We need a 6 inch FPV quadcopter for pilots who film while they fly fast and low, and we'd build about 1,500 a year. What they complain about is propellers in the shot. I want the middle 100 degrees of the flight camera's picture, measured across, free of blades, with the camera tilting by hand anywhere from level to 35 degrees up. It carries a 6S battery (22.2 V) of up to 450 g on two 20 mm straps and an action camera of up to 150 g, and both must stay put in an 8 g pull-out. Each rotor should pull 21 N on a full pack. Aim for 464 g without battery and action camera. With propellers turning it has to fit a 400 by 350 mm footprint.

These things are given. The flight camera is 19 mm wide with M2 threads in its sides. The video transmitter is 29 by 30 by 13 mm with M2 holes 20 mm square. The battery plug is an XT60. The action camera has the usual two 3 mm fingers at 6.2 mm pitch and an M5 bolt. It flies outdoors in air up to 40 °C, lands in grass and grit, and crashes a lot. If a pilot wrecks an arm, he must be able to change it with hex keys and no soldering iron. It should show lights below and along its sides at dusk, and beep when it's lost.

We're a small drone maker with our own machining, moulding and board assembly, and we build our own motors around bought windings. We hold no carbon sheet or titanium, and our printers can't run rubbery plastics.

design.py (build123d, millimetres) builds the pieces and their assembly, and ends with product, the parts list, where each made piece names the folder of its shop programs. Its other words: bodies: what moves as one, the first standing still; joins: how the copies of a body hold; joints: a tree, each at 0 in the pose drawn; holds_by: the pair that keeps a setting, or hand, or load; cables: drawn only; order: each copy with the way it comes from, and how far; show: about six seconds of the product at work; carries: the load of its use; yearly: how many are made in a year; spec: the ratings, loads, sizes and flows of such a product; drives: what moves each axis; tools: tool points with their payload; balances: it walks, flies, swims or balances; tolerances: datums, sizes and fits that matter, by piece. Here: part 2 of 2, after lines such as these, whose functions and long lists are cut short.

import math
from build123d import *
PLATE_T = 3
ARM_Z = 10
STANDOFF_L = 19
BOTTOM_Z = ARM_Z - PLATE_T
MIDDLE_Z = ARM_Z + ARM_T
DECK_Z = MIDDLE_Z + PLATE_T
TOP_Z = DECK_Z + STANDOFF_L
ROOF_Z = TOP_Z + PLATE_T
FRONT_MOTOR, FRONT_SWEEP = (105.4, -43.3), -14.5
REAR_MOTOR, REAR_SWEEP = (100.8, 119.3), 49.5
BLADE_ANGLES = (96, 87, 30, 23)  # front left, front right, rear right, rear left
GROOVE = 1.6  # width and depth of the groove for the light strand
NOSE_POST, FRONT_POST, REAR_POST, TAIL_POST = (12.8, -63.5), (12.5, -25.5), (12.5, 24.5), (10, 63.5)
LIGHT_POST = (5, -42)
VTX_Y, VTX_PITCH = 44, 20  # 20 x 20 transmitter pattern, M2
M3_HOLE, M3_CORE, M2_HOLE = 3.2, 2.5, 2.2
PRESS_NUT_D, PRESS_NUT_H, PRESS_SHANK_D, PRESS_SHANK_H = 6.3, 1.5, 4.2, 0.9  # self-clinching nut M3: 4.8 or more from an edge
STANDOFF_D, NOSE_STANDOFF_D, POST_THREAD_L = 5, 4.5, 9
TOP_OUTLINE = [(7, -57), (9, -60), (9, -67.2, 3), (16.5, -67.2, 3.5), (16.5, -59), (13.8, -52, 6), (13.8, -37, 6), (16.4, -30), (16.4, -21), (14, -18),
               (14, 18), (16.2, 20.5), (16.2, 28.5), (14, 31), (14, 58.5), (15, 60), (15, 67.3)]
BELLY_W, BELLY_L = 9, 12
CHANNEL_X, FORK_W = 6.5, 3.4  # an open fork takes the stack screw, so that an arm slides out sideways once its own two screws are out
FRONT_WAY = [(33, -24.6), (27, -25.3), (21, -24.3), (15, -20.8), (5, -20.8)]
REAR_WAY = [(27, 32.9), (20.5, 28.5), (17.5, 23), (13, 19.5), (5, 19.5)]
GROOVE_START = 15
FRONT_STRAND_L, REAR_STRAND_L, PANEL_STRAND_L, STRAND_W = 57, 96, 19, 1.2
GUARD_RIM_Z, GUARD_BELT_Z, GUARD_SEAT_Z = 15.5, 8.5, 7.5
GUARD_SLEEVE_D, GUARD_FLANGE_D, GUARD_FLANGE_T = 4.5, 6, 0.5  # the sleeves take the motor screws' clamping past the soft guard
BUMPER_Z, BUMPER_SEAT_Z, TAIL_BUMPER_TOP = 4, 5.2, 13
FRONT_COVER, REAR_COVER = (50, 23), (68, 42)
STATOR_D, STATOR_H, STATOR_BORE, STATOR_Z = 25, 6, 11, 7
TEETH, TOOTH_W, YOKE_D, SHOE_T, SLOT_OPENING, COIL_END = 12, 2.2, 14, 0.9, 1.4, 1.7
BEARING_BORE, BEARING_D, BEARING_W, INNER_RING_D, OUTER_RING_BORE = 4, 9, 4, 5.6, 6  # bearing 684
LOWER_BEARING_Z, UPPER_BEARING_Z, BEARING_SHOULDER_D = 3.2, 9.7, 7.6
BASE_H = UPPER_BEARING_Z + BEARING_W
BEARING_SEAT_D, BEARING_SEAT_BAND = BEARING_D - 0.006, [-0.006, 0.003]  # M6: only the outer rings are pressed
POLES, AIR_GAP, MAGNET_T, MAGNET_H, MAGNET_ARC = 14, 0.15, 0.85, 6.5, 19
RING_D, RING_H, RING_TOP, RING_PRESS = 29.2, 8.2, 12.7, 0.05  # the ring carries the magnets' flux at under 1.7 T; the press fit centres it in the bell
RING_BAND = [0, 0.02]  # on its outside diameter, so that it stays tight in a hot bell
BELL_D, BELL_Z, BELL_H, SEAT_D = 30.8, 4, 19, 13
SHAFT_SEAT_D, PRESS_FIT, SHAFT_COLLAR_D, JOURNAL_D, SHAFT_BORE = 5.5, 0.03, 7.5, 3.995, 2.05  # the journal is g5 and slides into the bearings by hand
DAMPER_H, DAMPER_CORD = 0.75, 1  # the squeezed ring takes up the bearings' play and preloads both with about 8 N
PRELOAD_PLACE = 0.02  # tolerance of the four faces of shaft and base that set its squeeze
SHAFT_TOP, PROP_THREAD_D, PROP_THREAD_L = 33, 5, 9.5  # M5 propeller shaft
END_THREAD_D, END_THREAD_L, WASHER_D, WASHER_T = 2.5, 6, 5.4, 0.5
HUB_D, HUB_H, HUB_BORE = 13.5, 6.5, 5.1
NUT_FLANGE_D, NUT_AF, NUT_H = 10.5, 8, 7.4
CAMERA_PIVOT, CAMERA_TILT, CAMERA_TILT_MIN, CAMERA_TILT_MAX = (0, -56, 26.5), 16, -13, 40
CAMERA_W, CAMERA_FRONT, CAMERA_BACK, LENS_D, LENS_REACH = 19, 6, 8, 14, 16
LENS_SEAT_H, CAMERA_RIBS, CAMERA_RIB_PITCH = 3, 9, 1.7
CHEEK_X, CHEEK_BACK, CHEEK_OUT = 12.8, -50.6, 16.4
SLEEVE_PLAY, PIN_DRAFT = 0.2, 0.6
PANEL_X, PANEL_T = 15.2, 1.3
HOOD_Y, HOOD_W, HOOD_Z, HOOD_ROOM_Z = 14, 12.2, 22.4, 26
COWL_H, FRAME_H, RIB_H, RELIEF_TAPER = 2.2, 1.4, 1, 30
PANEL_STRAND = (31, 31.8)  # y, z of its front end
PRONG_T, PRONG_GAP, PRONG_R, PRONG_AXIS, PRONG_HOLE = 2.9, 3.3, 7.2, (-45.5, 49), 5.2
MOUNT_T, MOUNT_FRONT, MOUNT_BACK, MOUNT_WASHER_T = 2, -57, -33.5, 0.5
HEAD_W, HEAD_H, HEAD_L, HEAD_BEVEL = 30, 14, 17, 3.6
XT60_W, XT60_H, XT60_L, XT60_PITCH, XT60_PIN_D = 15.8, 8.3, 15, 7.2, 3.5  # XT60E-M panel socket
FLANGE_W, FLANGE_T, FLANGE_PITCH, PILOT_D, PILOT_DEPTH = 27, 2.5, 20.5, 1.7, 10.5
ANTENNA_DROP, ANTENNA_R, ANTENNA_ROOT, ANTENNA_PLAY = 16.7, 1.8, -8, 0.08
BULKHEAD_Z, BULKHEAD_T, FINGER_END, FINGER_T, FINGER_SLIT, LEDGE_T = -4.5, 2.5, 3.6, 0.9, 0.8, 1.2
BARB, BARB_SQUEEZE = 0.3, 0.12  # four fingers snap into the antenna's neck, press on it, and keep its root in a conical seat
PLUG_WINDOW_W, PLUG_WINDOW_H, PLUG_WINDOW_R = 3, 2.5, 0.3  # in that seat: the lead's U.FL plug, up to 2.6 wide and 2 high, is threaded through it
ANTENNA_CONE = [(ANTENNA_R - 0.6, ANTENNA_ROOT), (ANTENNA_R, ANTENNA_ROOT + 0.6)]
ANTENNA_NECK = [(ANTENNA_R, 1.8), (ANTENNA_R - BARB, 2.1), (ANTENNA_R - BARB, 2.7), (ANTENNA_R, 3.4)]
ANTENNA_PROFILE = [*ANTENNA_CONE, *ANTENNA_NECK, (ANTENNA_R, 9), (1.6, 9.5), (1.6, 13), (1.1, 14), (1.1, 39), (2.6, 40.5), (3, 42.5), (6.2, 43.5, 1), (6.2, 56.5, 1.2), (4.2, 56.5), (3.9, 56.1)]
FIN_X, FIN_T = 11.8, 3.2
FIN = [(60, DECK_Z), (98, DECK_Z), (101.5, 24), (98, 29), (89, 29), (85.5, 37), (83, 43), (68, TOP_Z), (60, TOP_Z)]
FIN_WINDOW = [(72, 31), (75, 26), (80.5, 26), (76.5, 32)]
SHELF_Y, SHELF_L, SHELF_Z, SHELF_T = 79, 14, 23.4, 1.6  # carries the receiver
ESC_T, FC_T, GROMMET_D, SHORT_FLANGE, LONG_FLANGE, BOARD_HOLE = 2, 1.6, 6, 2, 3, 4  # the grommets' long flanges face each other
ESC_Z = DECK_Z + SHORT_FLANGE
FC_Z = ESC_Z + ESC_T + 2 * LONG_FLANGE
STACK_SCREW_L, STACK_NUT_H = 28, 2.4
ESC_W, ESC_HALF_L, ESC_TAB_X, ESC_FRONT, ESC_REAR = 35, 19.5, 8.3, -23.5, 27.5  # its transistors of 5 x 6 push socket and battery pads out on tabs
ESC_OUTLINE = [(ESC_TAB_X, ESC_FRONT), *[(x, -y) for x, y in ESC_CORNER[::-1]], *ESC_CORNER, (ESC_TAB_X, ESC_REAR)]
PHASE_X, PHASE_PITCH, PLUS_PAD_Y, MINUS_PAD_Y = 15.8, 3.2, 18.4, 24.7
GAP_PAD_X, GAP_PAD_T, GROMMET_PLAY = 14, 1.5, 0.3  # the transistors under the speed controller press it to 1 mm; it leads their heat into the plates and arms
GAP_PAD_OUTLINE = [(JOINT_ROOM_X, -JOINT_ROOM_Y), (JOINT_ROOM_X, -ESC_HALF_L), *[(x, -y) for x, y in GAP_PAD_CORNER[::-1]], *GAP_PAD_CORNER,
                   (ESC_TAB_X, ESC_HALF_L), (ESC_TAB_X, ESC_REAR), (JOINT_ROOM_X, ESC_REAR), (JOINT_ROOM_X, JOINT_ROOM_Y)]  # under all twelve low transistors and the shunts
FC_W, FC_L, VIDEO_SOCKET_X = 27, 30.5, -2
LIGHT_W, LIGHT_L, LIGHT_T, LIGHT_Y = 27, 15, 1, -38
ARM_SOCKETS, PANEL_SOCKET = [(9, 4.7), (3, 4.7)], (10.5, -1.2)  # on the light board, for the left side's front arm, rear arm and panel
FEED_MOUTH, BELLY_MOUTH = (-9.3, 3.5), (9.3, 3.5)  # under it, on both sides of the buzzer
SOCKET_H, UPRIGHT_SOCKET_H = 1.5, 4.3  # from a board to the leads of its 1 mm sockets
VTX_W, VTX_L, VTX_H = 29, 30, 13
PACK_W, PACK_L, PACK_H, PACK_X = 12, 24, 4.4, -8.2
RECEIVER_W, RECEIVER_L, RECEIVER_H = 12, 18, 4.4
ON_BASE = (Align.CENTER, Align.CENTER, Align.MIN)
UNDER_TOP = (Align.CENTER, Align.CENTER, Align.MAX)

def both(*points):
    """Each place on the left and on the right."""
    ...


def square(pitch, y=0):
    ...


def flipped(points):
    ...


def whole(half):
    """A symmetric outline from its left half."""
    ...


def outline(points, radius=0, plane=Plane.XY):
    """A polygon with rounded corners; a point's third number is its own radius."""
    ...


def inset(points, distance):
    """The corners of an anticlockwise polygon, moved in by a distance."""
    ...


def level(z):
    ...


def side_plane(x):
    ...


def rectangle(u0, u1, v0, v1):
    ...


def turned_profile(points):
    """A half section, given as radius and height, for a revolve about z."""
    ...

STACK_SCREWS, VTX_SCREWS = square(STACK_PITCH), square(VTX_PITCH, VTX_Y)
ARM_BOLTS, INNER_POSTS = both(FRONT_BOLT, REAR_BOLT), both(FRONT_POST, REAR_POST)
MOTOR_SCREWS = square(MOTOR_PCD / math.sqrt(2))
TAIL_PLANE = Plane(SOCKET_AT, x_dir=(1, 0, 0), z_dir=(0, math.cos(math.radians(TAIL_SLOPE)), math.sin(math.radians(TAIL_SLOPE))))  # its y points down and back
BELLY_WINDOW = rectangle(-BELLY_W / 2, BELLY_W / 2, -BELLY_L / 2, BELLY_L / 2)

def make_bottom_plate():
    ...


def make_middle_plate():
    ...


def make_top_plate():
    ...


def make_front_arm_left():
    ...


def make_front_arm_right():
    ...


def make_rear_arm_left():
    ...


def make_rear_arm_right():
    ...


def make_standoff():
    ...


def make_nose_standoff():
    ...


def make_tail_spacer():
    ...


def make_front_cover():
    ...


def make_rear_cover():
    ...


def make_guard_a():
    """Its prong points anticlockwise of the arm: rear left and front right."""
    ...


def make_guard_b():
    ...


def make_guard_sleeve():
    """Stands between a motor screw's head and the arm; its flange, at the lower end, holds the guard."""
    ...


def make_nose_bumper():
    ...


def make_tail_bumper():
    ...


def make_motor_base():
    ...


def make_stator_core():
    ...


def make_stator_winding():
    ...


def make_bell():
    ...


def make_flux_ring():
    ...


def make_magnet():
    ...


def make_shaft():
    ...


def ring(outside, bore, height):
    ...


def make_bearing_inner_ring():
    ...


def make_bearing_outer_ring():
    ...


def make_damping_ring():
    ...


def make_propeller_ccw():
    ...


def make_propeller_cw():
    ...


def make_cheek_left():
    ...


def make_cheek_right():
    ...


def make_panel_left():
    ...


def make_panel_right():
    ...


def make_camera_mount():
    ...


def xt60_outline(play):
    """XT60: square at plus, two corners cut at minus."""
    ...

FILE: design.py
def antenna_sleeve():
    """A conical seat that is open for the lead and its plug, a guide, and beyond the bulkhead four fingers with barbs."""
    bore, barb, floor = ANTENNA_R + ANTENNA_PLAY, ANTENNA_R - BARB - BARB_SQUEEZE, ANTENNA_ROOT - LEDGE_T
    (tip, _), (_, cone_z) = ANTENNA_CONE
    (_, ramp_z), (_, neck_from), (_, neck_to), _ = ANTENNA_NECK
    with BuildPart() as sleeve:
        revolve(turned_profile([(bore, cone_z + ANTENNA_PLAY), (tip, ANTENNA_ROOT), (tip, floor), (bore + 0.8, floor), (bore + 1.5, ANTENNA_ROOT), (bore + 1.5, BULKHEAD_Z), (bore + FINGER_T, BULKHEAD_Z + 0.6),
                                (bore + FINGER_T, FINGER_END), (bore, FINGER_END), (barb, neck_to), (barb, neck_from + BARB_SQUEEZE), (bore, ramp_z - ANTENNA_PLAY)]))
        with Locations((0, 0, BULKHEAD_Z)), PolarLocations(0, 2, angular_range=180):
            Box(4 * bore, FINGER_SLIT, FINGER_END - BULKHEAD_Z, align=ON_BASE, mode=Mode.SUBTRACT)
        with BuildSketch(level(floor)):
            RectangleRounded(PLUG_WINDOW_W, PLUG_WINDOW_H, PLUG_WINDOW_R)
        extrude(amount=BULKHEAD_Z - floor, mode=Mode.SUBTRACT)
    return sleeve.part


def make_tail_holder():
    w, h, b = HEAD_W / 2, HEAD_H / 2, HEAD_BEVEL
    head = whole([(w - b - 2, -h), (w - b - 0.4, -h + 1.2), (w - 1, -h + 1.2), (w, -h + b), (w, h - b + 1), (w - b + 1, h)])
    with BuildPart() as part:
        extrude(outline(head, plane=TAIL_PLANE), -HEAD_L)
        extrude(outline(whole([(FIN_X, h), (FIN_X, ANTENNA_DROP - 3), (4, ANTENNA_DROP + 3.5)]), plane=TAIL_PLANE.offset(BULKHEAD_Z)), -BULKHEAD_T)
        with Locations(TAIL_PLANE), Locations((0, ANTENNA_DROP)):
            Cylinder(ANTENNA_R + 1, -2 * ANTENNA_ROOT, mode=Mode.SUBTRACT)
            add(antenna_sleeve())
        for x in (FIN_X, -FIN_X - FIN_T):
            extrude(outline(FIN, plane=side_plane(x)), FIN_T)
            extrude(outline(FIN_WINDOW, 0.8, side_plane(x)), FIN_T, mode=Mode.SUBTRACT)
        with Locations((0, SHELF_Y, SHELF_Z)):
            Box(2 * FIN_X, SHELF_L, SHELF_T, align=ON_BASE)
        with Locations(level(DECK_Z)), Locations(*both(TAIL_POST)):
            Cylinder(STANDOFF_D / 2 + 1.4, STANDOFF_L, align=ON_BASE)
            Cylinder(STANDOFF_D / 2 + SLEEVE_PLAY, STANDOFF_L, align=ON_BASE, mode=Mode.SUBTRACT)
        with Locations((0, TOP_OUTLINE[-1][1] + 0.2, TOP_Z)):  # room for the top plate
            Box(HEAD_W + 2, HEAD_L, HEAD_L, align=(Align.CENTER, Align.MAX, Align.MIN), mode=Mode.SUBTRACT)
        with BuildSketch(TAIL_PLANE):
            SlotOverall(FLANGE_W + 0.4, XT60_H + 0.6)
        extrude(amount=-FLANGE_T, mode=Mode.SUBTRACT)
        extrude(outline(xt60_outline(0.25), plane=TAIL_PLANE), -HEAD_L, mode=Mode.SUBTRACT)
        with Locations(TAIL_PLANE):
            with Locations(*both((FLANGE_PITCH / 2, 0))):
                Cylinder(PILOT_D / 2, PILOT_DEPTH, align=UNDER_TOP, mode=Mode.SUBTRACT)
            with Locations(*[(x, -h, 0) for x in (-4.5, 0, 4.5)]):  # grip grooves
                Box(1.4, 1.4, 11.5, align=UNDER_TOP, mode=Mode.SUBTRACT)
    return part.part


# Circuit boards, bare

def board(points, thickness, holes, diameter):
    with BuildPart() as part:
        extrude(outline(points, 1), thickness)
        with Locations(*holes):
            Cylinder(diameter / 2, thickness, align=ON_BASE, mode=Mode.SUBTRACT)
    return part.part


FC_OUTLINE = rectangle(-FC_W / 2, FC_W / 2, -FC_L / 2, FC_L / 2)
LIGHT_OUTLINE = rectangle(-LIGHT_W / 2, LIGHT_W / 2, -LIGHT_L / 2, LIGHT_L / 2)
LIGHT_HOLES = both((LIGHT_POST[0], LIGHT_POST[1] - LIGHT_Y))


def make_speed_controller():
    return board(whole(ESC_OUTLINE), ESC_T, STACK_SCREWS, BOARD_HOLE)


def make_flight_controller():
    return board(FC_OUTLINE, FC_T, STACK_SCREWS, BOARD_HOLE)


def make_light_board():
    return board(LIGHT_OUTLINE, LIGHT_T, LIGHT_HOLES, M2_HOLE)


# Bought units

def make_camera_body():
    with BuildPart() as part:
        with BuildSketch(Plane.XZ.offset(CAMERA_FRONT)):
            RectangleRounded(CAMERA_W, CAMERA_W, 2)
        extrude(amount=-CAMERA_FRONT - CAMERA_BACK)
        chamfer(part.faces().sort_by(Axis.Y)[0].edges(), 0.5)
        with Locations(Plane.XZ.offset(CAMERA_FRONT)), Locations((-6.6, 6.6), (6.6, -6.6)):  # the case's own screws
            Cylinder(1.6, 0.8, align=UNDER_TOP, mode=Mode.SUBTRACT)
            with Locations((0, 0, -0.8)):
                Cylinder(1.2, 0.6, align=ON_BASE)
        with Locations(Plane.XZ.offset(CAMERA_FRONT)):  # the lens's seat
            Cone(LENS_D / 2 + 0.6, LENS_D / 2 - 0.2, LENS_SEAT_H, align=ON_BASE)
            Cylinder(LENS_D / 2 - 1, LENS_SEAT_H, align=ON_BASE, mode=Mode.SUBTRACT)
        with Locations((0, 1.5, CAMERA_W / 2)), GridLocations(CAMERA_RIB_PITCH, 0, CAMERA_RIBS, 1):  # cooling grooves
            Box(CAMERA_RIB_PITCH / 2, 10, 0.6, align=UNDER_TOP, mode=Mode.SUBTRACT)
        with Locations(side_plane(CAMERA_W / 2), side_plane(4 - CAMERA_W / 2)):
            Cylinder(1, 4, align=UNDER_TOP, mode=Mode.SUBTRACT)
    return part.part


def make_camera_lens():
    r, front = LENS_D / 2, LENS_REACH
    half = [(0, CAMERA_FRONT), (r - 1, CAMERA_FRONT), (r - 1, front - 6), (r - 0.3, front - 6), (r - 0.3, front - 4.4), (r - 0.8, front - 4.4), (r - 0.8, front - 3.6), (r, front - 3.6),
            (r, front, 0.6), (4, front), (3.2, front - 0.8), (2, front - 0.2, 4), (0, front - 0.2)]
    with BuildPart() as part:
        revolve(outline([(x, -y, *rest) for x, y, *rest in half]), Axis.Y)
    return part.part


def make_transmitter():
    with BuildPart() as part:
        extrude(outline(rectangle(-VTX_W / 2, VTX_W / 2, -VTX_L / 2, VTX_L / 2), 2.5), VTX_H)
        with Locations(*[(x, 0, z) for x in (-VTX_W / 2, VTX_W / 2) for z in (4, 6.5, 9)]):  # cooling ribs
            Box(2, VTX_L - 8, 1.2, mode=Mode.SUBTRACT)
        with Locations(*square(VTX_PITCH)):
            Cylinder(1, 4, align=ON_BASE, mode=Mode.SUBTRACT)
    return part.part


def make_antenna():
    with BuildPart() as part:
        revolve(turned_profile([(0, ANTENNA_ROOT), *ANTENNA_PROFILE, (0, ANTENNA_PROFILE[-1][1])]))
    return part.part


def make_socket_housing():
    with BuildPart() as part:
        extrude(outline(xt60_outline(0)), -XT60_L)
        with BuildSketch():
            SlotOverall(FLANGE_W, XT60_H + 0.2)
        extrude(amount=-FLANGE_T)
        extrude(outline(xt60_outline(-0.8)), -8, mode=Mode.SUBTRACT)
        with Locations(*both((FLANGE_PITCH / 2, 0))):
            Cylinder(1.2, FLANGE_T, align=UNDER_TOP, mode=Mode.SUBTRACT)
        with Locations(*both((XT60_PITCH / 2, 0))):
            Cylinder(XT60_PIN_D / 2, XT60_L, align=UNDER_TOP, mode=Mode.SUBTRACT)
    return part.part


def make_socket_pin():
    with BuildPart() as part:
        revolve(turned_profile([(0, -XT60_L - 3.5), (XT60_PIN_D / 2, -XT60_L - 3.5), (XT60_PIN_D / 2, -0.8, 1), (0, -0.8)]))
    return part.part


def block(width, length, height, radius=0):
    with BuildPart() as part:
        Box(width, length, height, align=ON_BASE)
        if radius:
            fillet(part.edges().filter_by(Axis.Y), radius)
    return part.part


def make_belly_light():
    with BuildPart() as part:
        extrude(outline(inset(BELLY_WINDOW, 0.15), 1), -PLATE_T + 0.3)
        extrude(outline(inset(BELLY_WINDOW, -1.5), 1), 2.5)
    return part.part


def make_gap_pad():
    with BuildPart() as part:
        extrude(outline(whole(GAP_PAD_OUTLINE), 1), GAP_PAD_T)
    return part.part


def grommet_for(board_t):
    with BuildPart() as part:
        r, waist, top = GROMMET_D / 2, BOARD_HOLE / 2, board_t + LONG_FLANGE
        revolve(turned_profile([(1.5, -SHORT_FLANGE), (r, -SHORT_FLANGE, 0.5), (r, 0), (waist, 0), (waist, board_t), (r, board_t), (r, top, 0.5), (1.5, top)]))
    return part.part


def hexagon(across_flats, z):
    with BuildSketch(level(z)) as sketch:
        RegularPolygon(across_flats / 2, 6, major_radius=False)
    return sketch.sketch


def nut(thread, across_flats, height):
    with BuildPart() as part:
        extrude(hexagon(across_flats, 0), height)
        Cylinder(thread / 2, height, align=ON_BASE, mode=Mode.SUBTRACT)
    return part.part


def make_propeller_nut():
    with BuildPart() as part:
        extrude(hexagon(NUT_AF, 1), 4.2)
        revolve(turned_profile([(0, 0), (NUT_FLANGE_D / 2, 0), (NUT_FLANGE_D / 2, 0.8), (NUT_AF / 2 - 0.2, 1.9), (NUT_AF / 2 - 0.2, NUT_H, 1), (0, NUT_H)]))
        Cylinder(PROP_THREAD_D / 2, NUT_H, align=ON_BASE, mode=Mode.SUBTRACT)
    return part.part


def make_press_nut():
    with BuildPart() as part:
        revolve(turned_profile([(1.5, -PRESS_SHANK_H), (PRESS_SHANK_D / 2, -PRESS_SHANK_H), (PRESS_SHANK_D / 2, 0), (PRESS_NUT_D / 2, 0), (PRESS_NUT_D / 2, PRESS_NUT_H), (1.5, PRESS_NUT_H)]))
    return part.part


CAP_HEADS = {2: (3.8, 2, 1.5), 3: (5.5, 3, 2.5)}  # ISO 4762: diameter, height, key
BUTTON_HEADS = {2.2: (4.2, 1.8, 1.3), 2.5: (4.7, 1.4, 1.5), 3: (5.7, 1.65, 2)}  # ISO 7380, and the pan head of the tapping screw


def screw(thread, length, button=False):
    diameter, height, key = (BUTTON_HEADS if button else CAP_HEADS)[thread]
    r, tip = thread / 2, 0.12 * thread
    head = [(diameter / 2, 0.25), (0.4 * diameter, height, 0.6 * diameter), (0.7 * key, height)] if button else [(diameter / 2, height - 0.1 * thread), (diameter / 2 - 0.1 * thread, height)]
    with BuildPart() as part:
        revolve(turned_profile([(0, -length), (r - tip, -length), (r, tip - length), (r, 0), (diameter / 2, 0), *head, (0, height)]))
        extrude(hexagon(key, height), -0.55 * height, mode=Mode.SUBTRACT)
    return part.part


# Rotors in the order front left, front right, rear right, rear left: place of the axis and direction of the arm
ROTORS = [(FRONT_MOTOR, FRONT_SWEEP), (flipped([FRONT_MOTOR])[0], 180 - FRONT_SWEEP), (flipped([REAR_MOTOR])[0], 180 - REAR_SWEEP), (REAR_MOTOR, REAR_SWEEP)]
ARM_PLACES = [Pos(*axis) * Rot(0, 0, sweep) for axis, sweep in ROTORS]
STATOR_PLACES = [Pos(0, 0, MIDDLE_Z) * place for place in ARM_PLACES]
ROTOR_PLACES = [Pos(*axis, MIDDLE_Z) * Rot(0, 0, angle) for (axis, _), angle in zip(ROTORS, BLADE_ANGLES)]
FROM_BELOW = Rot(180, 0, 0)

if __name__ == "__main__":
    guard_a, guard_b, guard_sleeve, ccw, cw = make_guard_a(), make_guard_b(), make_guard_sleeve(), make_propeller_ccw(), make_propeller_cw()
    base, core, winding, bell, flux_ring, magnet, shaft = make_motor_base(), make_stator_core(), make_stator_winding(), make_bell(), make_flux_ring(), make_magnet(), make_shaft()
    outer_ring, inner_ring = make_bearing_outer_ring(), make_bearing_inner_ring()
    damper, washer, end_screw, prop_nut = make_damping_ring(), ring(WASHER_D, END_THREAD_D + 0.1, WASHER_T), screw(END_THREAD_D, 5, True), make_propeller_nut()
    standoff, nose_standoff, tail_spacer, press_nut = make_standoff(), make_nose_standoff(), make_tail_spacer(), make_press_nut()
    grommet, lower_grommet, mount_washer = grommet_for(FC_T), grommet_for(ESC_T), ring(7, M3_HOLE, MOUNT_WASHER_T)
    front_cover, rear_cover, socket_pin = make_front_cover(), make_rear_cover(), make_socket_pin()
    front_strand, rear_strand, panel_strand = (block(length, STRAND_W, STRAND_W) for length in (FRONT_STRAND_L, REAR_STRAND_L, PANEL_STRAND_L))
    m3x12, m3x20, stack_screw, m2x6, button_m3x10, socket_screw = screw(3, 12), screw(3, 20), screw(3, STACK_SCREW_L), screw(2, 6), screw(3, 10, True), screw(2.2, 9.5, True)
    stack_nut, light_spacer = nut(3, 5.5, STACK_NUT_H), nut(2, 3.5, DECK_Z - ARM_Z)
    camera = Pos(*CAMERA_PIVOT) * Rot(-CAMERA_TILT, 0, 0)
    tail = Location(TAIL_PLANE)
    strand_z = ARM_Z + GROOVE - STRAND_W
    assembly = Compound(children=[
        Pos(0, 0, BOTTOM_Z) * make_bottom_plate(),  # Bottom plate-1
        Pos(0, 0, MIDDLE_Z) * make_middle_plate(),  # Middle plate-1
        Pos(0, 0, TOP_Z) * make_top_plate(),  # Top plate-1
        Pos(0, 0, ARM_Z) * ARM_PLACES[0] * make_front_arm_left(),  # Front arm left-1
        Pos(0, 0, ARM_Z) * ARM_PLACES[1] * make_front_arm_right(),  # Front arm right-1
        Pos(0, 0, ARM_Z) * ARM_PLACES[2] * make_rear_arm_right(),  # Rear arm right-1
        Pos(0, 0, ARM_Z) * ARM_PLACES[3] * make_rear_arm_left(),  # Rear arm left-1
        *[Pos(x, y, DECK_Z - PRESS_NUT_H) * press_nut for x, y in ARM_BOLTS + STACK_SCREWS],  # Press nut
        *[Pos(x, y, DECK_Z) * standoff for x, y in INNER_POSTS + both(TAIL_POST)],  # Standoff
        *[Pos(x, y, ARM_Z) * nose_standoff for x, y in both(NOSE_POST)],  # Nose standoff
        *[Pos(x, y, ARM_Z) * tail_spacer for x, y in both(TAIL_POST)],  # Tail spacer
        *[Pos(x, y, BOTTOM_Z) * FROM_BELOW * m3x12 for x, y in ARM_BOLTS],  # Arm screw
        *[Pos(x, y, BUMPER_SEAT_Z) * FROM_BELOW * m3x12 for x, y in both(NOSE_POST)],  # Nose screw
        *[Pos(x, y, BOTTOM_Z) * FROM_BELOW * m3x20 for x, y in INNER_POSTS],  # Post screw
        *[Pos(x, y, BUMPER_SEAT_Z) * FROM_BELOW * m3x20 for x, y in both(TAIL_POST)],  # Post screw
        *[Pos(x, y, BOTTOM_Z) * FROM_BELOW * stack_screw for x, y in STACK_SCREWS],  # Stack screw
        *[Pos(x, y, ROOF_Z) * button_m3x10 for x, y in both(REAR_POST, TAIL_POST)],  # Top screw
        *[Pos(x, y, ROOF_Z + MOUNT_T) * mount_washer for x, y in both(NOSE_POST, FRONT_POST)],  # Mount washer
        *[Pos(x, y, ROOF_Z + MOUNT_T + MOUNT_WASHER_T) * button_m3x10 for x, y in both(NOSE_POST, FRONT_POST)],  # Mount screw
        Pos() * make_nose_bumper(),  # Nose bumper-1
        Pos() * make_tail_bumper(),  # Tail bumper-1
        Pos() * make_cheek_left(),  # Cheek left-1
        Pos() * make_cheek_right(),  # Cheek right-1
        Pos() * make_panel_left(),  # Panel left-1
        Pos() * make_panel_right(),  # Panel right-1
        Pos() * make_camera_mount(),  # Camera mount-1
        Pos() * make_tail_holder(),  # Tail holder-1
        *[place * Pos(-sum(FRONT_COVER), 0, 0) * front_cover for place in STATOR_PLACES[:2]],  # Front cover
        *[place * Pos(-sum(REAR_COVER), 0, 0) * rear_cover for place in STATOR_PLACES[2:]],  # Rear cover
        *[place * guard_a for place in ARM_PLACES[1::2]],  # Guard A
        *[place * guard_b for place in ARM_PLACES[::2]],  # Guard B
        *[place * Pos(x, y, GUARD_SEAT_Z - GUARD_FLANGE_T) * guard_sleeve for place in ARM_PLACES for x, y in MOTOR_SCREWS],  # Guard sleeve
        *[place * Pos(x, y, GUARD_SEAT_Z - GUARD_FLANGE_T) * FROM_BELOW * m3x12 for place in ARM_PLACES for x, y in MOTOR_SCREWS],  # Motor screw
        *[place * base for place in STATOR_PLACES],  # Motor base
        *[place * core for place in STATOR_PLACES],  # Stator core
        *[place * winding for place in STATOR_PLACES],  # Stator winding
        *[place * Pos(0, 0, z) * outer_ring for place in STATOR_PLACES for z in (LOWER_BEARING_Z, UPPER_BEARING_Z)],  # Bearing outer ring
        *[place * Pos(0, 0, z) * inner_ring for place in ROTOR_PLACES for z in (LOWER_BEARING_Z, UPPER_BEARING_Z)],  # Bearing inner ring
        *[place * bell for place in ROTOR_PLACES],  # Bell
        *[place * Pos(0, 0, RING_TOP - RING_H) * flux_ring for place in ROTOR_PLACES],  # Flux ring
        *[place * Rot(0, 0, k * 360 / POLES - MAGNET_ARC / 2) * magnet for place in ROTOR_PLACES for k in range(POLES)],  # Magnet
        *[place * shaft for place in ROTOR_PLACES],  # Shaft
        *[place * Pos(0, 0, BASE_H + DAMPER_H / 2) * damper for place in ROTOR_PLACES],  # Damping ring
        *[place * Pos(0, 0, LOWER_BEARING_Z - WASHER_T) * washer for place in ROTOR_PLACES],  # Shaft washer
        *[place * Pos(0, 0, LOWER_BEARING_Z - WASHER_T) * FROM_BELOW * end_screw for place in ROTOR_PLACES],  # Shaft screw
        *[place * Pos(0, 0, BELL_H) * ccw for place in ROTOR_PLACES[::2]],  # Propeller CCW
        *[place * Pos(0, 0, BELL_H) * cw for place in ROTOR_PLACES[1::2]],  # Propeller CW
        *[place * Pos(0, 0, BELL_H + HUB_H) * prop_nut for place in ROTOR_PLACES],  # Propeller nut
        camera * make_camera_body(),  # Camera body-1
        camera * make_camera_lens(),  # Camera lens-1
        *[camera * Pos(side * CHEEK_X, 0, 0) * Rot(0, side * 90, 0) * m2x6 for side in (1, -1)],  # Camera screw
        Pos(0, 0, DECK_Z) * make_gap_pad(),  # Gap pad-1
        Pos(0, 0, ESC_Z) * make_speed_controller(),  # Speed controller-1
        Pos(0, 0, FC_Z) * make_flight_controller(),  # Flight controller-1
        *[Pos(x, y, ESC_Z) * lower_grommet for x, y in STACK_SCREWS],  # Lower grommet
        *[Pos(x, y, FC_Z + FC_T) * FROM_BELOW * grommet for x, y in STACK_SCREWS],  # Grommet
        *[Pos(x, y, FC_Z + FC_T + SHORT_FLANGE) * stack_nut for x, y in STACK_SCREWS],  # Stack nut
        Pos(0, LIGHT_Y, DECK_Z) * make_light_board(),  # Light board-1
        *[Pos(x, y, ARM_Z) * light_spacer for x, y in both(LIGHT_POST)],  # Light spacer
        *[Pos(x, y, BOTTOM_Z) * FROM_BELOW * m2x6 for x, y in both(LIGHT_POST)],  # Light screw
        *[Pos(x, y, DECK_Z + LIGHT_T) * m2x6 for x, y in both(LIGHT_POST)],  # Light screw
        Pos(0, 0, ARM_Z) * make_belly_light(),  # Belly light-1
        *[place * Pos(-GROOVE_START - FRONT_STRAND_L / 2, 0, strand_z) * front_strand for place in ARM_PLACES[:2]],  # Front strand
        *[place * Pos(-GROOVE_START - REAR_STRAND_L / 2, 0, strand_z) * rear_strand for place in ARM_PLACES[2:]],  # Rear strand
        *[Pos(x, y, PANEL_STRAND[1]) * Rot(0, 0, 90) * panel_strand for x, y in both((PANEL_X + FRAME_H - STRAND_W / 2, PANEL_STRAND[0] + PANEL_STRAND_L / 2))],  # Panel strand
        Pos(0, VTX_Y, DECK_Z) * make_transmitter(),  # Transmitter-1
        *[Pos(x, y, MIDDLE_Z) * FROM_BELOW * m2x6 for x, y in VTX_SCREWS],  # Transmitter screw
        Pos(PACK_X, VTX_Y, DECK_Z + VTX_H) * block(PACK_W, PACK_L, PACK_H, 1.5),  # Capacitor pack-1
        Pos(0, SHELF_Y, SHELF_Z - RECEIVER_H) * block(RECEIVER_W, RECEIVER_L, RECEIVER_H, 1),  # Receiver-1
        tail * make_socket_housing(),  # Socket housing-1

        *[tail * Pos(x, y) * socket_pin for x, y in both((XT60_PITCH / 2, 0))],  # Socket pin
        *[tail * Pos(x, y) * socket_screw for x, y in both((FLANGE_PITCH / 2, 0))],  # Socket screw
        tail * Pos(0, ANTENNA_DROP) * make_antenna(),  # Antenna-1
    ])


# The product

def copies(name, first, last=None):
    """Copies first to last of a piece, or 1 to first."""
    return [f"{name}-{k}" for k in (range(first, last + 1) if last else range(1, first + 1))]


def made(folder, material, finish):
    return {"folder": folder, "material": material, "finish": finish}


def bought(name, material, finish, grams, *threads):
    return {"bought": name, "material": material, "finish": finish, "grams": grams, **({"threads": list(threads)} if threads else {})}


def tapped(d, pitch, start, end):
    return {"male": False, "d": d, "pitch": pitch, "from": list(start), "to": list(end)}


def lead(diameter, finish, *points, first="frame"):
    """A cable through the points; at each it heads from the point before to the one after."""
    spots = [Vector(p) for p in points]
    ways = [sum(((b - a).normalized() for a, b in zip(spots[max(k - 1, 0):k + 1], spots[max(k, 1):k + 2])), Vector()).normalized() for k in range(len(spots))]
    return {"d": diameter, "finish": finish, "through": [[first if k == 0 else "frame", [round(v, 2) for v in p], [round(v, 3) for v in w]] for k, (p, w) in enumerate(zip(spots, ways))]}


def harness(colours, per_row, *points, twist=0):
    """Wires that lie side by side in their 1 mm plugs, and in rows between them. Half a turn of twist takes pin 1 to pin 1 of two sockets that face each other."""
    colours, spots = colours.split(), [Vector(p) for p in points]
    rows = len(colours) // per_row
    for k, colour in enumerate(colours):
        in_plug = Vector(k - (len(colours) - 1) / 2, 0, 0)
        in_rows = Vector(k // rows - (per_row - 1) / 2, k % rows - (rows - 1) / 2) * (WIRE_D + 0.05)
        shifts = [in_rows.rotate(Axis.Z, twist * n / (len(spots) - 3)) for n in range(len(spots) - 2)]
        between = [spot + Vector(across, 0, 0) + Vector(1, 0, 0).cross(after - before).normalized() * up for before, spot, after, (across, up, _) in zip(spots, spots[1:], spots[2:], shifts)]
        yield lead(WIRE_D, f"{colour} rubber", spots[0] + in_plug, *between, spots[-1] + in_plug.rotate(Axis.Z, twist))


def on_arm(rotor, x, y, z):
    return tuple((ARM_PLACES[rotor] * Pos(x, y, z)).position)


def on_tail(x, y, z):
    return tuple(TAIL_PLANE.from_local_coords((x, y, z)))


ROTOR_NAMES = ["front left", "front right", "rear right", "rear left"]
ARM_COPIES = ["Front arm left-1", "Front arm right-1", "Rear arm right-1", "Rear arm left-1"]
PROPELLERS = ["Propeller CCW-1", "Propeller CW-1", "Propeller CCW-2", "Propeller CW-2"]
GUARDS = ["Guard B-1", "Guard A-1", "Guard B-2", "Guard A-2"]
COVERS, STRANDS = copies("Front cover", 2) + copies("Rear cover", 2), copies("Front strand", 2) + copies("Rear strand", 2)
SIDES = (1, -1, -1, 1)
UP, DOWN = [0, 0, 1], [0, 0, -1]
TAIL_WAY = list(TAIL_PLANE.z_dir)
MOTOR_LEAD_D, BATTERY_LEAD_D, PACK_LEAD_D, WIRE_D = 2.3, 3.6, 1.6, 0.8  # silicone wire of 18, 14, 22 and 30 AWG


def magnets(n):
    return copies("Magnet", POLES * (n - 1) + 1, POLES * n)


def motor_leads(rotor):
    """Three phases: from the winding under the bell's rim, through the cover and under the hood to open pads on top of the speed controller."""
    side, front = SIDES[rotor], rotor < 2
    cover_l, cover_gap = FRONT_COVER if front else REAR_COVER
    low, high, on_pad = (z + MOTOR_LEAD_D / 2 + 0.05 for z in (MIDDLE_Z, DECK_Z, ESC_TOP))
    way = [(-9.2, MIDDLE_Z + STATOR_Z - COIL_END), (-12.2, low + 1.3), (-16.5, low + 0.1), (-20, low), (-cover_gap, low), (12 - cover_gap - cover_l, low), (6 - cover_gap - cover_l, low), (-cover_gap - cover_l, low + 0.35)]
    over_deck = [(29, -23.2, high + 0.3), (25.4, -19.6, high + 0.1)] if front else [(26.2, 29.5, high + 0.2), (26.4, 21, high)]
    middle = [Vector(on_arm(rotor, x, 0, z)) for x, z in way] + [Vector(side * x, y, z) for x, y, z in over_deck]
    climb = [(22.4, 2.3, high + 0.55), (20.2, 1.1, on_pad - 1.75), (18, 0.4, on_pad - 0.1), (PHASE_X, 0, on_pad + 0.2)]  # x, y beyond the pad, z
    ahead = -1 if front else 1
    headings = [after - before for before, after in zip(middle[:1] + middle, middle[1:] + [Vector(side * climb[0][0], ahead * (HOOD_Y + climb[0][1]))])]
    for phase in (-1, 0, 1):
        yield lead(MOTOR_LEAD_D, "black rubber", *[spot + heading.cross(Vector(UP)).normalized() * (side * phase * (MOTOR_LEAD_D + 0.05)) for spot, heading in zip(middle, headings)],
                   *[(side * x, ahead * (HOOD_Y + beyond) + phase * PHASE_PITCH, z) for x, beyond, z in climb])


def light_plug(side, socket):
    """The top of a light's own plug on the light board."""
    return side * socket[0], LIGHT_Y + socket[1], DECK_Z + LIGHT_T + UPRIGHT_SOCKET_H


def strand_lead(rotor):
    """Along the groove and the channel between the arm roots, and up through the middle plate's notch. Unplugged, it slides out with its arm."""
    side, front = SIDES[rotor], rotor < 2
    way, z = FRONT_WAY if front else REAR_WAY, ARM_Z + GROOVE / 2
    x, y, top = light_plug(side, ARM_SOCKETS[not front])
    channel = [(side * 4, -22.5, z + 0.5)] if front else [(side * 2.5, 16, z + 1), (side * 2, 8, z + 3.5), (side * 2, -8, z + 3.5), (side * 1.5, -23, z + 3)]
    rise = side * (2.4 if front else 1)
    return lead(WIRE_D, "black rubber", on_arm(rotor, -GROOVE_START - (FRONT_STRAND_L if front else REAR_STRAND_L), 0, z),
                *[(side * u, v, z) for u, v in way[:-1]], *[(side * u, way[-1][1], z) for u in (CHANNEL_X + 5, CHANNEL_X)], *channel,
                (rise, -28.6, MIDDLE_Z + 1), (rise, -28.9, top + 0.5), ((rise + x) / 2, -31.1, top + 3.6), (x, y, top + 1.2), (x, y, top))


def panel_lead(side):
    x, y, top = light_plug(side, PANEL_SOCKET)
    return lead(WIRE_D, "black rubber", (side * (PANEL_X + FRAME_H - STRAND_W), PANEL_STRAND[0] + 0.5, PANEL_STRAND[1] + STRAND_W / 2 + 0.2), (side * 12.5, 30.5, OVER_VTX + 1.6), (side * 8, 28.5, OVER_VTX + 5.2),
                (side * 7.6, 21, OVER_VTX + 5), (side * 7, 13, OVER_STACK + 1.2), (side * 6, -8, OVER_STACK + 0.6), (side * 6.5, -22, OVER_STACK), (side * 7.5, -31, top + 8), (x, y, top + 2.5), (x, y, top))


def motor_steps(n):
    """The finished rotor is balanced in two planes to 0.04 g mm, with putty inside the bell, before it slides into the bearings."""
    bearing = lambda k: [f"Bearing outer ring-{k}", f"Bearing inner ring-{k}"]
    rotor = [{"put": [f"Bell-{n}"]}, {"put": [f"Flux ring-{n}"], "from": DOWN, "travel": 15}, {"put": magnets(n), "from": DOWN, "travel": 15}, {"put": [f"Shaft-{n}"], "from": DOWN, "travel": 35},
             {"put": [f"Damping ring-{n}"], "from": DOWN, "travel": 15}]
    motor = [{"put": [f"Motor base-{n}"]}, {"put": bearing(2 * n - 1), "from": DOWN, "travel": 10}, {"put": bearing(2 * n), "from": UP, "travel": 10},
             {"put": [f"Stator core-{n}", f"Stator winding-{n}"], "from": UP, "travel": 15}, {"put": [f"@rotor {n}"], "from": UP, "travel": 20},
             {"put": [f"Shaft washer-{n}"], "from": DOWN, "travel": 10}, {"put": [f"Shaft screw-{n}"], "from": DOWN, "travel": 12}]
    return [{"group": f"rotor {n}", "steps": rotor}, {"group": f"motor {n}", "steps": motor}]


def put(names, way, travel):
    return {"put": names, "from": way, "travel": travel}


def grommets_in(board_copy, name):
    return [{"put": [board_copy]}, put(copies(name, 4), UP, 10)]


BLACK, GREEN = "#1d1d20 plastic", "#7fe81a plastic"
ALLOY, HARD_ALLOY = "aluminium 6061-T6", "aluminium 7075-T6"
ARM_FINISH, LOCKED = "#2c2c2f anodised aluminium", "with thread lock"
STATOR = "wound stator 2506, 12 teeth, 1500 rpm/V, 40 A"
CAMERA = "digital FPV camera, 19 mm micro size"
SOCKET = "XT60E-M battery socket, 60 A"
FEED_PLUG, BELLY_PLUG = ((x, LIGHT_Y + y, DECK_Z - SOCKET_H) for x, y in (FEED_MOUTH, BELLY_MOUTH))
ESC_TOP, FC_TOP = ESC_Z + ESC_T, FC_Z + FC_T
FC_ABOVE, FC_BELOW, ESC_ABOVE = FC_TOP + SOCKET_H, FC_Z - SOCKET_H, ESC_TOP + SOCKET_H
OVER_VTX, OVER_STACK, VTX_FRONT, PACK_FRONT = DECK_Z + VTX_H, FC_TOP + 4, VTX_Y - VTX_L / 2, VTX_Y - PACK_L / 2
BATTERY_Y, FULL_THRUST = 22, 21  # the middle of the strapped-on pack; newtons of one rotor on a full pack

product = {
    "name": "Six-inch deadcat FPV quadcopter",
    "yearly": 1500,
    "pieces": {
        "Bottom plate": made("bottom_plate", HARD_ALLOY, ARM_FINISH),
        "Middle plate": made("middle_plate", HARD_ALLOY, ARM_FINISH),
        "Top plate": made("top_plate", HARD_ALLOY, "#45454a anodised aluminium"),
        "Front arm left": made("front_arm_left", HARD_ALLOY, ARM_FINISH),
        "Front arm right": made("front_arm_right", HARD_ALLOY, ARM_FINISH),
        "Rear arm left": made("rear_arm_left", HARD_ALLOY, ARM_FINISH),
        "Rear arm right": made("rear_arm_right", HARD_ALLOY, ARM_FINISH),
        "Standoff": made("standoff", ALLOY, "black anodised aluminium"),
        "Nose standoff": made("nose_standoff", ALLOY, "black anodised aluminium"),
        "Tail spacer": made("tail_spacer", ALLOY, "black anodised aluminium"),
        "Nose bumper": made("nose_bumper", "TPU", GREEN),
        "Tail bumper": made("tail_bumper", "TPU", GREEN),
        "Guard A": made("guard_a", "TPU", GREEN),
        "Guard B": made("guard_b", "TPU", GREEN),
        "Guard sleeve": made("guard_sleeve", ALLOY, "black anodised aluminium"),
        "Cheek left": made("cheek_left", "PA6-GF30", BLACK),
        "Cheek right": made("cheek_right", "PA6-GF30", BLACK),
        "Panel left": made("panel_left", "PC", BLACK),
        "Panel right": made("panel_right", "PC", BLACK),
        "Camera mount": made("camera_mount", "PA12", BLACK),
        "Tail holder": made("tail_holder", "PA12", BLACK),
        "Front cover": made("front_cover", "PC", "#353234 plastic"),
        "Rear cover": made("rear_cover", "PC", "#353234 plastic"),
        "Motor base": made("motor_base", HARD_ALLOY, "#1f6f7c anodised aluminium"),
        "Bell": made("bell", HARD_ALLOY, "#434c6e anodised aluminium"),
        "Flux ring": made("flux_ring", "mild steel S235", "blackened steel"),
        "Shaft": made("shaft", "alloy steel 42CrMo4", "nickel"),
        "Propeller CCW": made("propeller_ccw", "PC", "#8f8d96 plastic"),
        "Propeller CW": made("propeller_cw", "PC", "#8f8d96 plastic"),
        "Speed controller": made("speed_controller", "FR4", "green plastic"),
        "Flight controller": made("flight_controller", "FR4", "green plastic"),
        "Light board": made("light_board", "FR4", "black plastic"),
        "Stator core": bought(STATOR, "electrical steel M270-35A", "#2f5a3c paint", 10),
        "Stator winding": bought(STATOR, "copper", "copper", 8),
        "Magnet": bought("arc magnet N52H, 6.5 x 4.3 x 0.8", "neodymium", "nickel", 0.17),
        "Bearing outer ring": {"bought": "BEARING 684"},
        "Bearing inner ring": {"bought": "BEARING 684"},
        "Damping ring": {"bought": "ORING 4x1", "material": "rubber NBR"},
        "Shaft washer": bought("thrust washer 2.6 x 5.4 x 0.5", "brass", "brass", 0.08),
        "Shaft screw": {"bought": f"ISO7380 M2.5x5 {LOCKED}"},
        "Propeller nut": bought("M5 flanged nylon-insert lock nut", "aluminium", "#5a5f80 anodised aluminium", 0.7, tapped(PROP_THREAD_D, 0.8, (0, 0, 0), (0, 0, NUT_H))),
        "Press nut": {"bought": "CLINCH M3"},  # the hardened grade, for sheet to 90 HRB: the 7075 flows into its undercut and locks it against turning
        "Arm screw": {"bought": f"ISO4762 M3x12 {LOCKED}", "finish": "nickel"},
        "Nose screw": {"bought": f"ISO4762 M3x12 {LOCKED}", "finish": "nickel"},
        "Motor screw": {"bought": f"ISO4762 M3x12 {LOCKED}", "finish": "nickel"},
        "Post screw": {"bought": f"ISO4762 M3x20 {LOCKED}", "finish": "nickel"},
        "Stack screw": bought(f"socket cap screw M3 x {STACK_SCREW_L}, threaded to the head, {LOCKED}", "steel", "nickel", 1.6, {**tapped(3, 0.5, (0, 0, 0), (0, 0, -STACK_SCREW_L)), "male": True}),
        "Top screw": {"bought": f"ISO7380 M3x10 {LOCKED}", "finish": "nickel"},
        "Mount screw": {"bought": f"ISO7380 M3x10 {LOCKED}", "finish": "nickel"},
        "Mount washer": {"bought": "ISO7089 M3", "finish": "nickel"},
        "Camera screw": {"bought": f"ISO4762 M2x6 {LOCKED}", "finish": "nickel"},
        "Light screw": {"bought": f"ISO4762 M2x6 {LOCKED}", "finish": "nickel"},
        "Transmitter screw": {"bought": f"ISO4762 M2x6 {LOCKED}", "finish": "nickel"},
        "Socket screw": {"bought": "TAPPING 2.2x9.5"},
        "Stack nut": bought("self-locking nylon nut M3", "PA6", "black plastic", 0.06, tapped(3, 0.5, (0, 0, 0), (0, 0, STACK_NUT_H))),
        "Light spacer": bought("hexagon spacer M2 x 9", "aluminium", "black anodised aluminium", 0.2, tapped(2, 0.4, (0, 0, 0), (0, 0, DECK_Z - ARM_Z))),
        "Grommet": bought("damping grommet M3 for a 4 mm hole in a 1.6 mm board", "silicone", "yellow rubber", 0.15),
        "Lower grommet": bought("damping grommet M3 for a 4 mm hole in a 2 mm board", "silicone", "yellow rubber", 0.15),
        "Gap pad": bought("soft thermal gap pad 1.5 mm, 6 W/mK, insulating, self-adhesive, die-cut", "silicone", "grey rubber", 4),
        "Camera body": bought(CAMERA, "aluminium", "aluminium", 6, *[tapped(2, 0.4, (side * CAMERA_W / 2, 0, 0), (side * (CAMERA_W / 2 - 4), 0, 0)) for side in (1, -1)]),
        "Camera lens": bought(CAMERA, "PC", "#141416 plastic", 3),
        "Transmitter": bought("digital video transmitter 5.8 GHz, 7.4 to 26.4 V, 6 W", "aluminium", "#55565a paint", 19, *[tapped(2, 0.4, (x, y, 0), (x, y, 4)) for x, y in square(VTX_PITCH)]),
        "Antenna": bought("video antenna 5.8 GHz with U.FL lead", "ABS", BLACK, 3),
        "Receiver": bought("control receiver 2.4 GHz with ceramic antenna, 5 V 0.3 W, sleeved", "FR4", "#55565a plastic", 1.5),
        "Capacitor pack": bought("polymer capacitor pack 600 uF 35 V, 125 C, 15 A ripple, sleeved", "aluminium", "#c9b9b5 plastic", 3.5),
        "Socket housing": bought(SOCKET, "PA6", BLACK, 2),
        "Socket pin": bought(SOCKET, "brass", "gold", 1.2),
        "Belly light": bought("addressable LED module with diffuser, 5 V 0.3 W", "PC", "white plastic", 0.7),
        "Front strand": bought("self-adhesive LED strip 57 mm, 5 V 0.2 W", "PET", "#8a8f96 plastic", 0.1),
        "Rear strand": bought("self-adhesive LED strip 96 mm, 5 V 0.3 W", "PET", "#8a8f96 plastic", 0.2),
        "Panel strand": bought("self-adhesive LED strip 19 mm, 5 V 0.1 W", "PET", "#8a8f96 plastic", 0.05),
    },
    "bodies": {
        "frame": ["Bottom plate-1"],
        "camera": ["Camera body-1", "Camera lens-1", *copies("Camera screw", 2)],
        **{f"{name} rotor": [*[f"{piece}-{n}" for piece in ("Bell", "Flux ring", "Shaft", "Damping ring", "Shaft washer", "Shaft screw", "Propeller nut")],
                             *magnets(n), *copies("Bearing inner ring", 2 * n - 1, 2 * n), PROPELLERS[n - 1]] for n, name in enumerate(ROTOR_NAMES, 1)},
    },
    "joins": [
        *[[nut_copy, "Middle plate-1", "press"] for nut_copy in copies("Press nut", 8)],
        *[[piece, arm_copy, "glue"] for pieces in (COVERS, STRANDS) for piece, arm_copy in zip(pieces, ARM_COPIES)],  # adhesive tape, which peels off for a repair
        *[[f"Bearing outer ring-{k}", f"Motor base-{(k + 1) // 2}", "press"] for k in range(1, 9)],
        *[join for n in range(1, 5) for join in ([f"Stator core-{n}", f"Motor base-{n}", "glue"], [f"Flux ring-{n}", f"Bell-{n}", "press"], [f"Shaft-{n}", f"Bell-{n}", "press"],
                                                 *[[magnet_copy, f"Flux ring-{n}", "glue"] for magnet_copy in magnets(n)])],
        ["Panel strand-1", "Panel left-1", "glue"], ["Panel strand-2", "Panel right-1", "glue"], ["Belly light-1", "Bottom plate-1", "glue"], ["Gap pad-1", "Middle plate-1", "glue"],
        ["Capacitor pack-1", "Transmitter-1", "glue"], ["Receiver-1", "Tail holder-1", "glue"],  # double-sided tape
        ["Antenna-1", "Tail holder-1", "snap"],
    ],
    "joints": [
        *[{"name": name, "type": "hinge", "on": "frame", "moves": f"{name} rotor", "at": [*axis, MIDDLE_Z + STATOR_Z + STATOR_H / 2], "axis": UP} for name, (axis, _) in zip(ROTOR_NAMES, ROTORS)],
        {"name": "camera tilt", "type": "hinge", "on": "frame", "moves": "camera", "at": list(CAMERA_PIVOT), "axis": [-1, 0, 0], "range": [CAMERA_TILT_MIN - CAMERA_TILT, CAMERA_TILT_MAX - CAMERA_TILT],
         "holds_by": ["Cheek left-1", "Camera body-1"]},
    ],
    # 6.4 mN m an ampere: 30 A for good, 40 A at the peak; 33,300 rpm unloaded at 22.2 V
    "drives": [{"joint": name, "by": [f"Stator core-{n}", f"Flux ring-{n}"], "rated": 0.19, "peak": 0.25, "speed": 199800, "brake": False} for n, name in enumerate(ROTOR_NAMES, 1)],
    "tools": [{"on": "Camera mount-1", "at": [0, *PRONG_AXIS], "payload_kg": 0.15}, {"on": "Top plate-1", "at": [0, BATTERY_Y, ROOF_Z], "payload_kg": 0.45}],
    "balances": True,
    "tolerances": {
        "Motor base": {"features": [*[{"at": [BEARING_SEAT_D / 2, 0, z + BEARING_W / 2], "size": BEARING_SEAT_BAND} for z in (LOWER_BEARING_Z, UPPER_BEARING_Z)],
                                    *[{"at": [(BEARING_SHOULDER_D + BEARING_D) / 4, 0, z], "place": PRELOAD_PLACE} for z in (LOWER_BEARING_Z + BEARING_W, UPPER_BEARING_Z)]]},
        "Shaft": {"features": [{"at": [(END_THREAD_D + JOURNAL_D) / 4, 0, LOWER_BEARING_Z], "place": PRELOAD_PLACE},
                               {"at": [(JOURNAL_D + SHAFT_COLLAR_D) / 4, 0, BASE_H + DAMPER_H], "place": PRELOAD_PLACE}]},
        "Flux ring": {"features": [{"at": [RING_D / 2, 0, RING_H / 2], "size": RING_BAND}]},
    },
    # Rails. Battery: 6S pack, 22.2 V (25.2 V full), through the XT60 socket and two 3.6 mm leads to the speed controller. There is no fuse.
    #   The capacitor pack and two clamp diodes lie across it, and the transistors bear 40 V. A hover with the full payload takes about 8 A.
    # The speed controller bears the motors' 30 A for good and their 40 A in bursts, and limits the sum to 170 A in a burst and to 60 A after it.
    #   Battery voltage goes on through the 8-pin harness to the flight controller (1 A).
    #   12 V, 0.5 A, from the flight controller's first converter: through the 6-pin video harness to the transmitter, which feeds the camera by its coaxial cable.
    #   5 V, 1 A, from its second converter: receiver (4-pin harness), light board (4-pin harness), and from that the buzzer, the belly light and six strands, each by a plug of its own.
    #   3.3 V, 0.2 A, from its regulator: processor, motion sensor, barometer and log memory.
    # Motors: each has three leads to its own bridge of the speed controller, which senses its position by comparators and brakes it. There are no encoders and no brakes.
    # Stop: the radio's disarm switch and the failsafe cut all four throttle signals; pulling the battery plug isolates the craft.
    "cables": [
        *[cable for rotor in range(4) for cable in motor_leads(rotor)],
        *[lead(BATTERY_LEAD_D, finish, on_tail(side * XT60_PITCH / 2, 0, -XT60_L - 3.5), (x, 57, OVER_VTX + 2.2), (x, 44, OVER_VTX + 2.1), (x, VTX_FRONT + 4, OVER_VTX + 2.6), *bend, (0, pad_y, ESC_TOP))
          for side, x, bend, pad_y, finish in ((1, 3.8, [(3.8, 24.5, OVER_VTX + 0.8), (2.2, 20, ESC_TOP + 4.5)], PLUS_PAD_Y, "red rubber"), (-1, -0.2, [(-0.2, 26.3, OVER_VTX + 0.3), (0, MINUS_PAD_Y, ESC_TOP + 3)], MINUS_PAD_Y, "black rubber"))],
        *[lead(PACK_LEAD_D, finish, (x, PACK_FRONT, OVER_VTX + PACK_H / 2), (x + 0.5, 28, OVER_VTX + 1.6), (-3.4, pad_y + 0.8, ESC_TOP + 5.5), (-2.7, pad_y, ESC_TOP))
          for x, pad_y, finish in ((PACK_X + 1, PLUS_PAD_Y + 2, "red rubber"), (PACK_X + 4, MINUS_PAD_Y, "black rubber"))],
        *harness("red black white white white white yellow green", 8, (0, ESC_FRONT, ESC_ABOVE), (0, ESC_FRONT - 2.6, ESC_ABOVE + 0.8), (0, ESC_FRONT - 4, (ESC_ABOVE + FC_ABOVE) / 2),
                 (0, ESC_FRONT - 2.6, FC_ABOVE - 0.8), (0, ESC_FRONT + 2, FC_ABOVE), (0, -FC_L / 2, FC_ABOVE)),
        *harness("red black white grey black yellow", 3, (VIDEO_SOCKET_X, FC_L / 2, FC_BELOW), (-3.8, 18.5, FC_BELOW), (-6.6, 23, FC_BELOW), (-5.5, VTX_FRONT, FC_BELOW + 0.5)),
        *harness("white yellow black red", 2, (0, -FC_L / 2, FC_BELOW), (-1.5, -18.5, FC_BELOW), (-5.4, -23, FC_BELOW - 0.5), (-5, -26.3, ESC_Z + 0.5), (-4.8, -29, MIDDLE_Z + 2), (-7.8, -31.8, FEED_PLUG[2]), FEED_PLUG, twist=180),
        *harness("white yellow black red", 2, (0, FC_L / 2, FC_ABOVE), (0.5, 18.5, FC_ABOVE + 0.8), (3.5, 23, OVER_VTX + 4), (7.2, 31, OVER_VTX + 3), (7.5, 52, OVER_VTX + 1.5), (7, 59, OVER_VTX + 1.4),
                 (3, 62.5, OVER_VTX - 4), (1, 65.5, SHELF_Z - 1), (0, SHELF_Y - RECEIVER_L / 2, SHELF_Z - RECEIVER_H / 2)),
        lead(1.5, "black rubber", tuple((Pos(*CAMERA_PIVOT) * Rot(-CAMERA_TILT, 0, 0) * Pos(0, CAMERA_BACK, 4)).position), (2, -39, 29), (0, -30, 33), (0, -18, OVER_STACK + 0.4), (0, 6, OVER_STACK + 0.4),
             (4, 15, OVER_STACK), (7, 21.5, OVER_VTX - 1), (7.2, VTX_FRONT, OVER_VTX - 2.5), first="camera"),
        lead(1.2, "black rubber", on_tail(0, ANTENNA_DROP, ANTENNA_ROOT), on_tail(0, ANTENNA_DROP, ANTENNA_ROOT - LEDGE_T), (0, 83, SHELF_Z + SHELF_T + 0.8), (0, 72, SHELF_Z + 3.4), (0, VTX_Y + VTX_L / 2, SHELF_Z + 4)),
        *[strand_lead(rotor) for rotor in range(4)],  # the thin wires of each light are drawn as one lead
        lead(WIRE_D, "white plastic", (0, -BELLY_L / 2 - 1.5, ARM_Z + 1.3), (1, -20, ARM_Z + 0.8), (4.6, -27.5, ARM_Z + 2.5), (6.4, -31, MIDDLE_Z - 0.5), (BELLY_PLUG[0] - 0.3, BELLY_PLUG[1] + 1.5, BELLY_PLUG[2]), BELLY_PLUG),
        *[panel_lead(side) for side in (1, -1)],
    ],
    "order": [
        *[step for n in range(1, 5) for step in motor_steps(n)],
        *[{"group": f"arm {n}", "steps": [{"put": [arm_copy]}, put([strand], DOWN, 5)]} for n, (arm_copy, strand) in enumerate(zip(ARM_COPIES, STRANDS), 1)],
        {"group": "deck", "steps": [{"put": ["Middle plate-1"]}, put(copies("Press nut", 8), UP, 8)]},
        {"group": "speed controller", "steps": grommets_in("Speed controller-1", "Lower grommet")},
        {"group": "flight controller", "steps": grommets_in("Flight controller-1", "Grommet")},
        {"group": "tail", "steps": [{"put": ["Tail holder-1"]}, put(["Socket housing-1", *copies("Socket pin", 2)], TAIL_WAY, 25), put(copies("Socket screw", 2), TAIL_WAY, 12),
                                    put(["Antenna-1"], TAIL_WAY, 20), put(["Receiver-1"], DOWN, 10)]},
        {"group": "left panel", "steps": [{"put": ["Panel left-1"]}, put(["Panel strand-1"], [-1, 0, 0], 12)]},
        {"group": "right panel", "steps": [{"put": ["Panel right-1"]}, put(["Panel strand-2"], [1, 0, 0], 12)]},
        {"put": ["Bottom plate-1"]},
        put(["Belly light-1", *copies("Tail spacer", 2)], UP, 10),
        *[put([f"@arm {n}"], UP, 15) for n in range(1, 5)],
        put(["@deck"], UP, 15),
        put(copies("Arm screw", 4) + copies("Stack screw", 4), DOWN, 35),
        put(["Nose bumper-1", "Tail bumper-1"], DOWN, 12),
        put(copies("Standoff", 6) + copies("Nose standoff", 2) + copies("Light spacer", 2), UP, 35),
        put(copies("Post screw", 6) + copies("Nose screw", 2) + copies("Light screw", 2), DOWN, 25),
        put(GUARDS, DOWN, 12),
        put(copies("Guard sleeve", 16), DOWN, 12),
        *[put([f"@motor {n}"], UP, 15) for n in range(1, 5)],
        put(copies("Motor screw", 16), DOWN, 22),
        put(["Gap pad-1"], UP, 20),
        put(["@speed controller"], UP, 25),
        put(COVERS, UP, 10),
        put(["@flight controller"], UP, 20),
        put(copies("Stack nut", 4), UP, 10),
        put(["Light board-1", "Transmitter-1"], UP, 25),
        put(copies("Light screw", 3, 4), UP, 25),
        put(copies("Transmitter screw", 4), DOWN, 18),
        put(["Capacitor pack-1"], UP, 10),
        put(["@tail"], UP, 25),
        put(["@left panel"], UP, 35),
        put(["@right panel"], UP, 35),
        put(["Cheek left-1", "Cheek right-1"], UP, 35),
        put(["Camera body-1", "Camera lens-1"], UP, 30),
        put(["Camera screw-1"], [1, 0, 0], 14),
        put(["Camera screw-2"], [-1, 0, 0], 14),
        put(["Top plate-1"], UP, 20),
        put(["Camera mount-1"], UP, 10),
        put(copies("Mount washer", 4), UP, 12),
        put(copies("Top screw", 4) + copies("Mount screw", 4), UP, 18),
        put(PROPELLERS, UP, 20),
        put(copies("Propeller nut", 4), UP, 12),
    ],
    "show": [
        {"move": {"camera tilt": CAMERA_TILT_MAX - CAMERA_TILT}, "seconds": 1},
        {"light": True, "seconds": 0.5},
        {"move": {name: turns * 360 for name, turns in zip(ROTOR_NAMES, (2, -2, 2, -2))}, "seconds": 1.5},
        {"move": {name: turns * 360 for name, turns in zip(ROTOR_NAMES, (12, -12, 12, -12))}, "seconds": 3, "steady": True},
    ],
    "carries": [{"on": ["Top plate-1"], "newtons": 35}, {"on": ["Camera mount-1"], "newtons": 12}],  # battery and action camera in a pull-out of 8 g
    "spec": {"grams": 464, "volts": 22.2,  # full thrust on the left side's two rotors; the right side is its mirror image
             "loads": [{"on": propeller, "newtons": FULL_THRUST, "way": UP, "at": [*axis, MIDDLE_Z + BELL_H + HUB_H / 2]} for propeller, (axis, _) in zip(PROPELLERS[::3], ROTORS[::3])]},
}
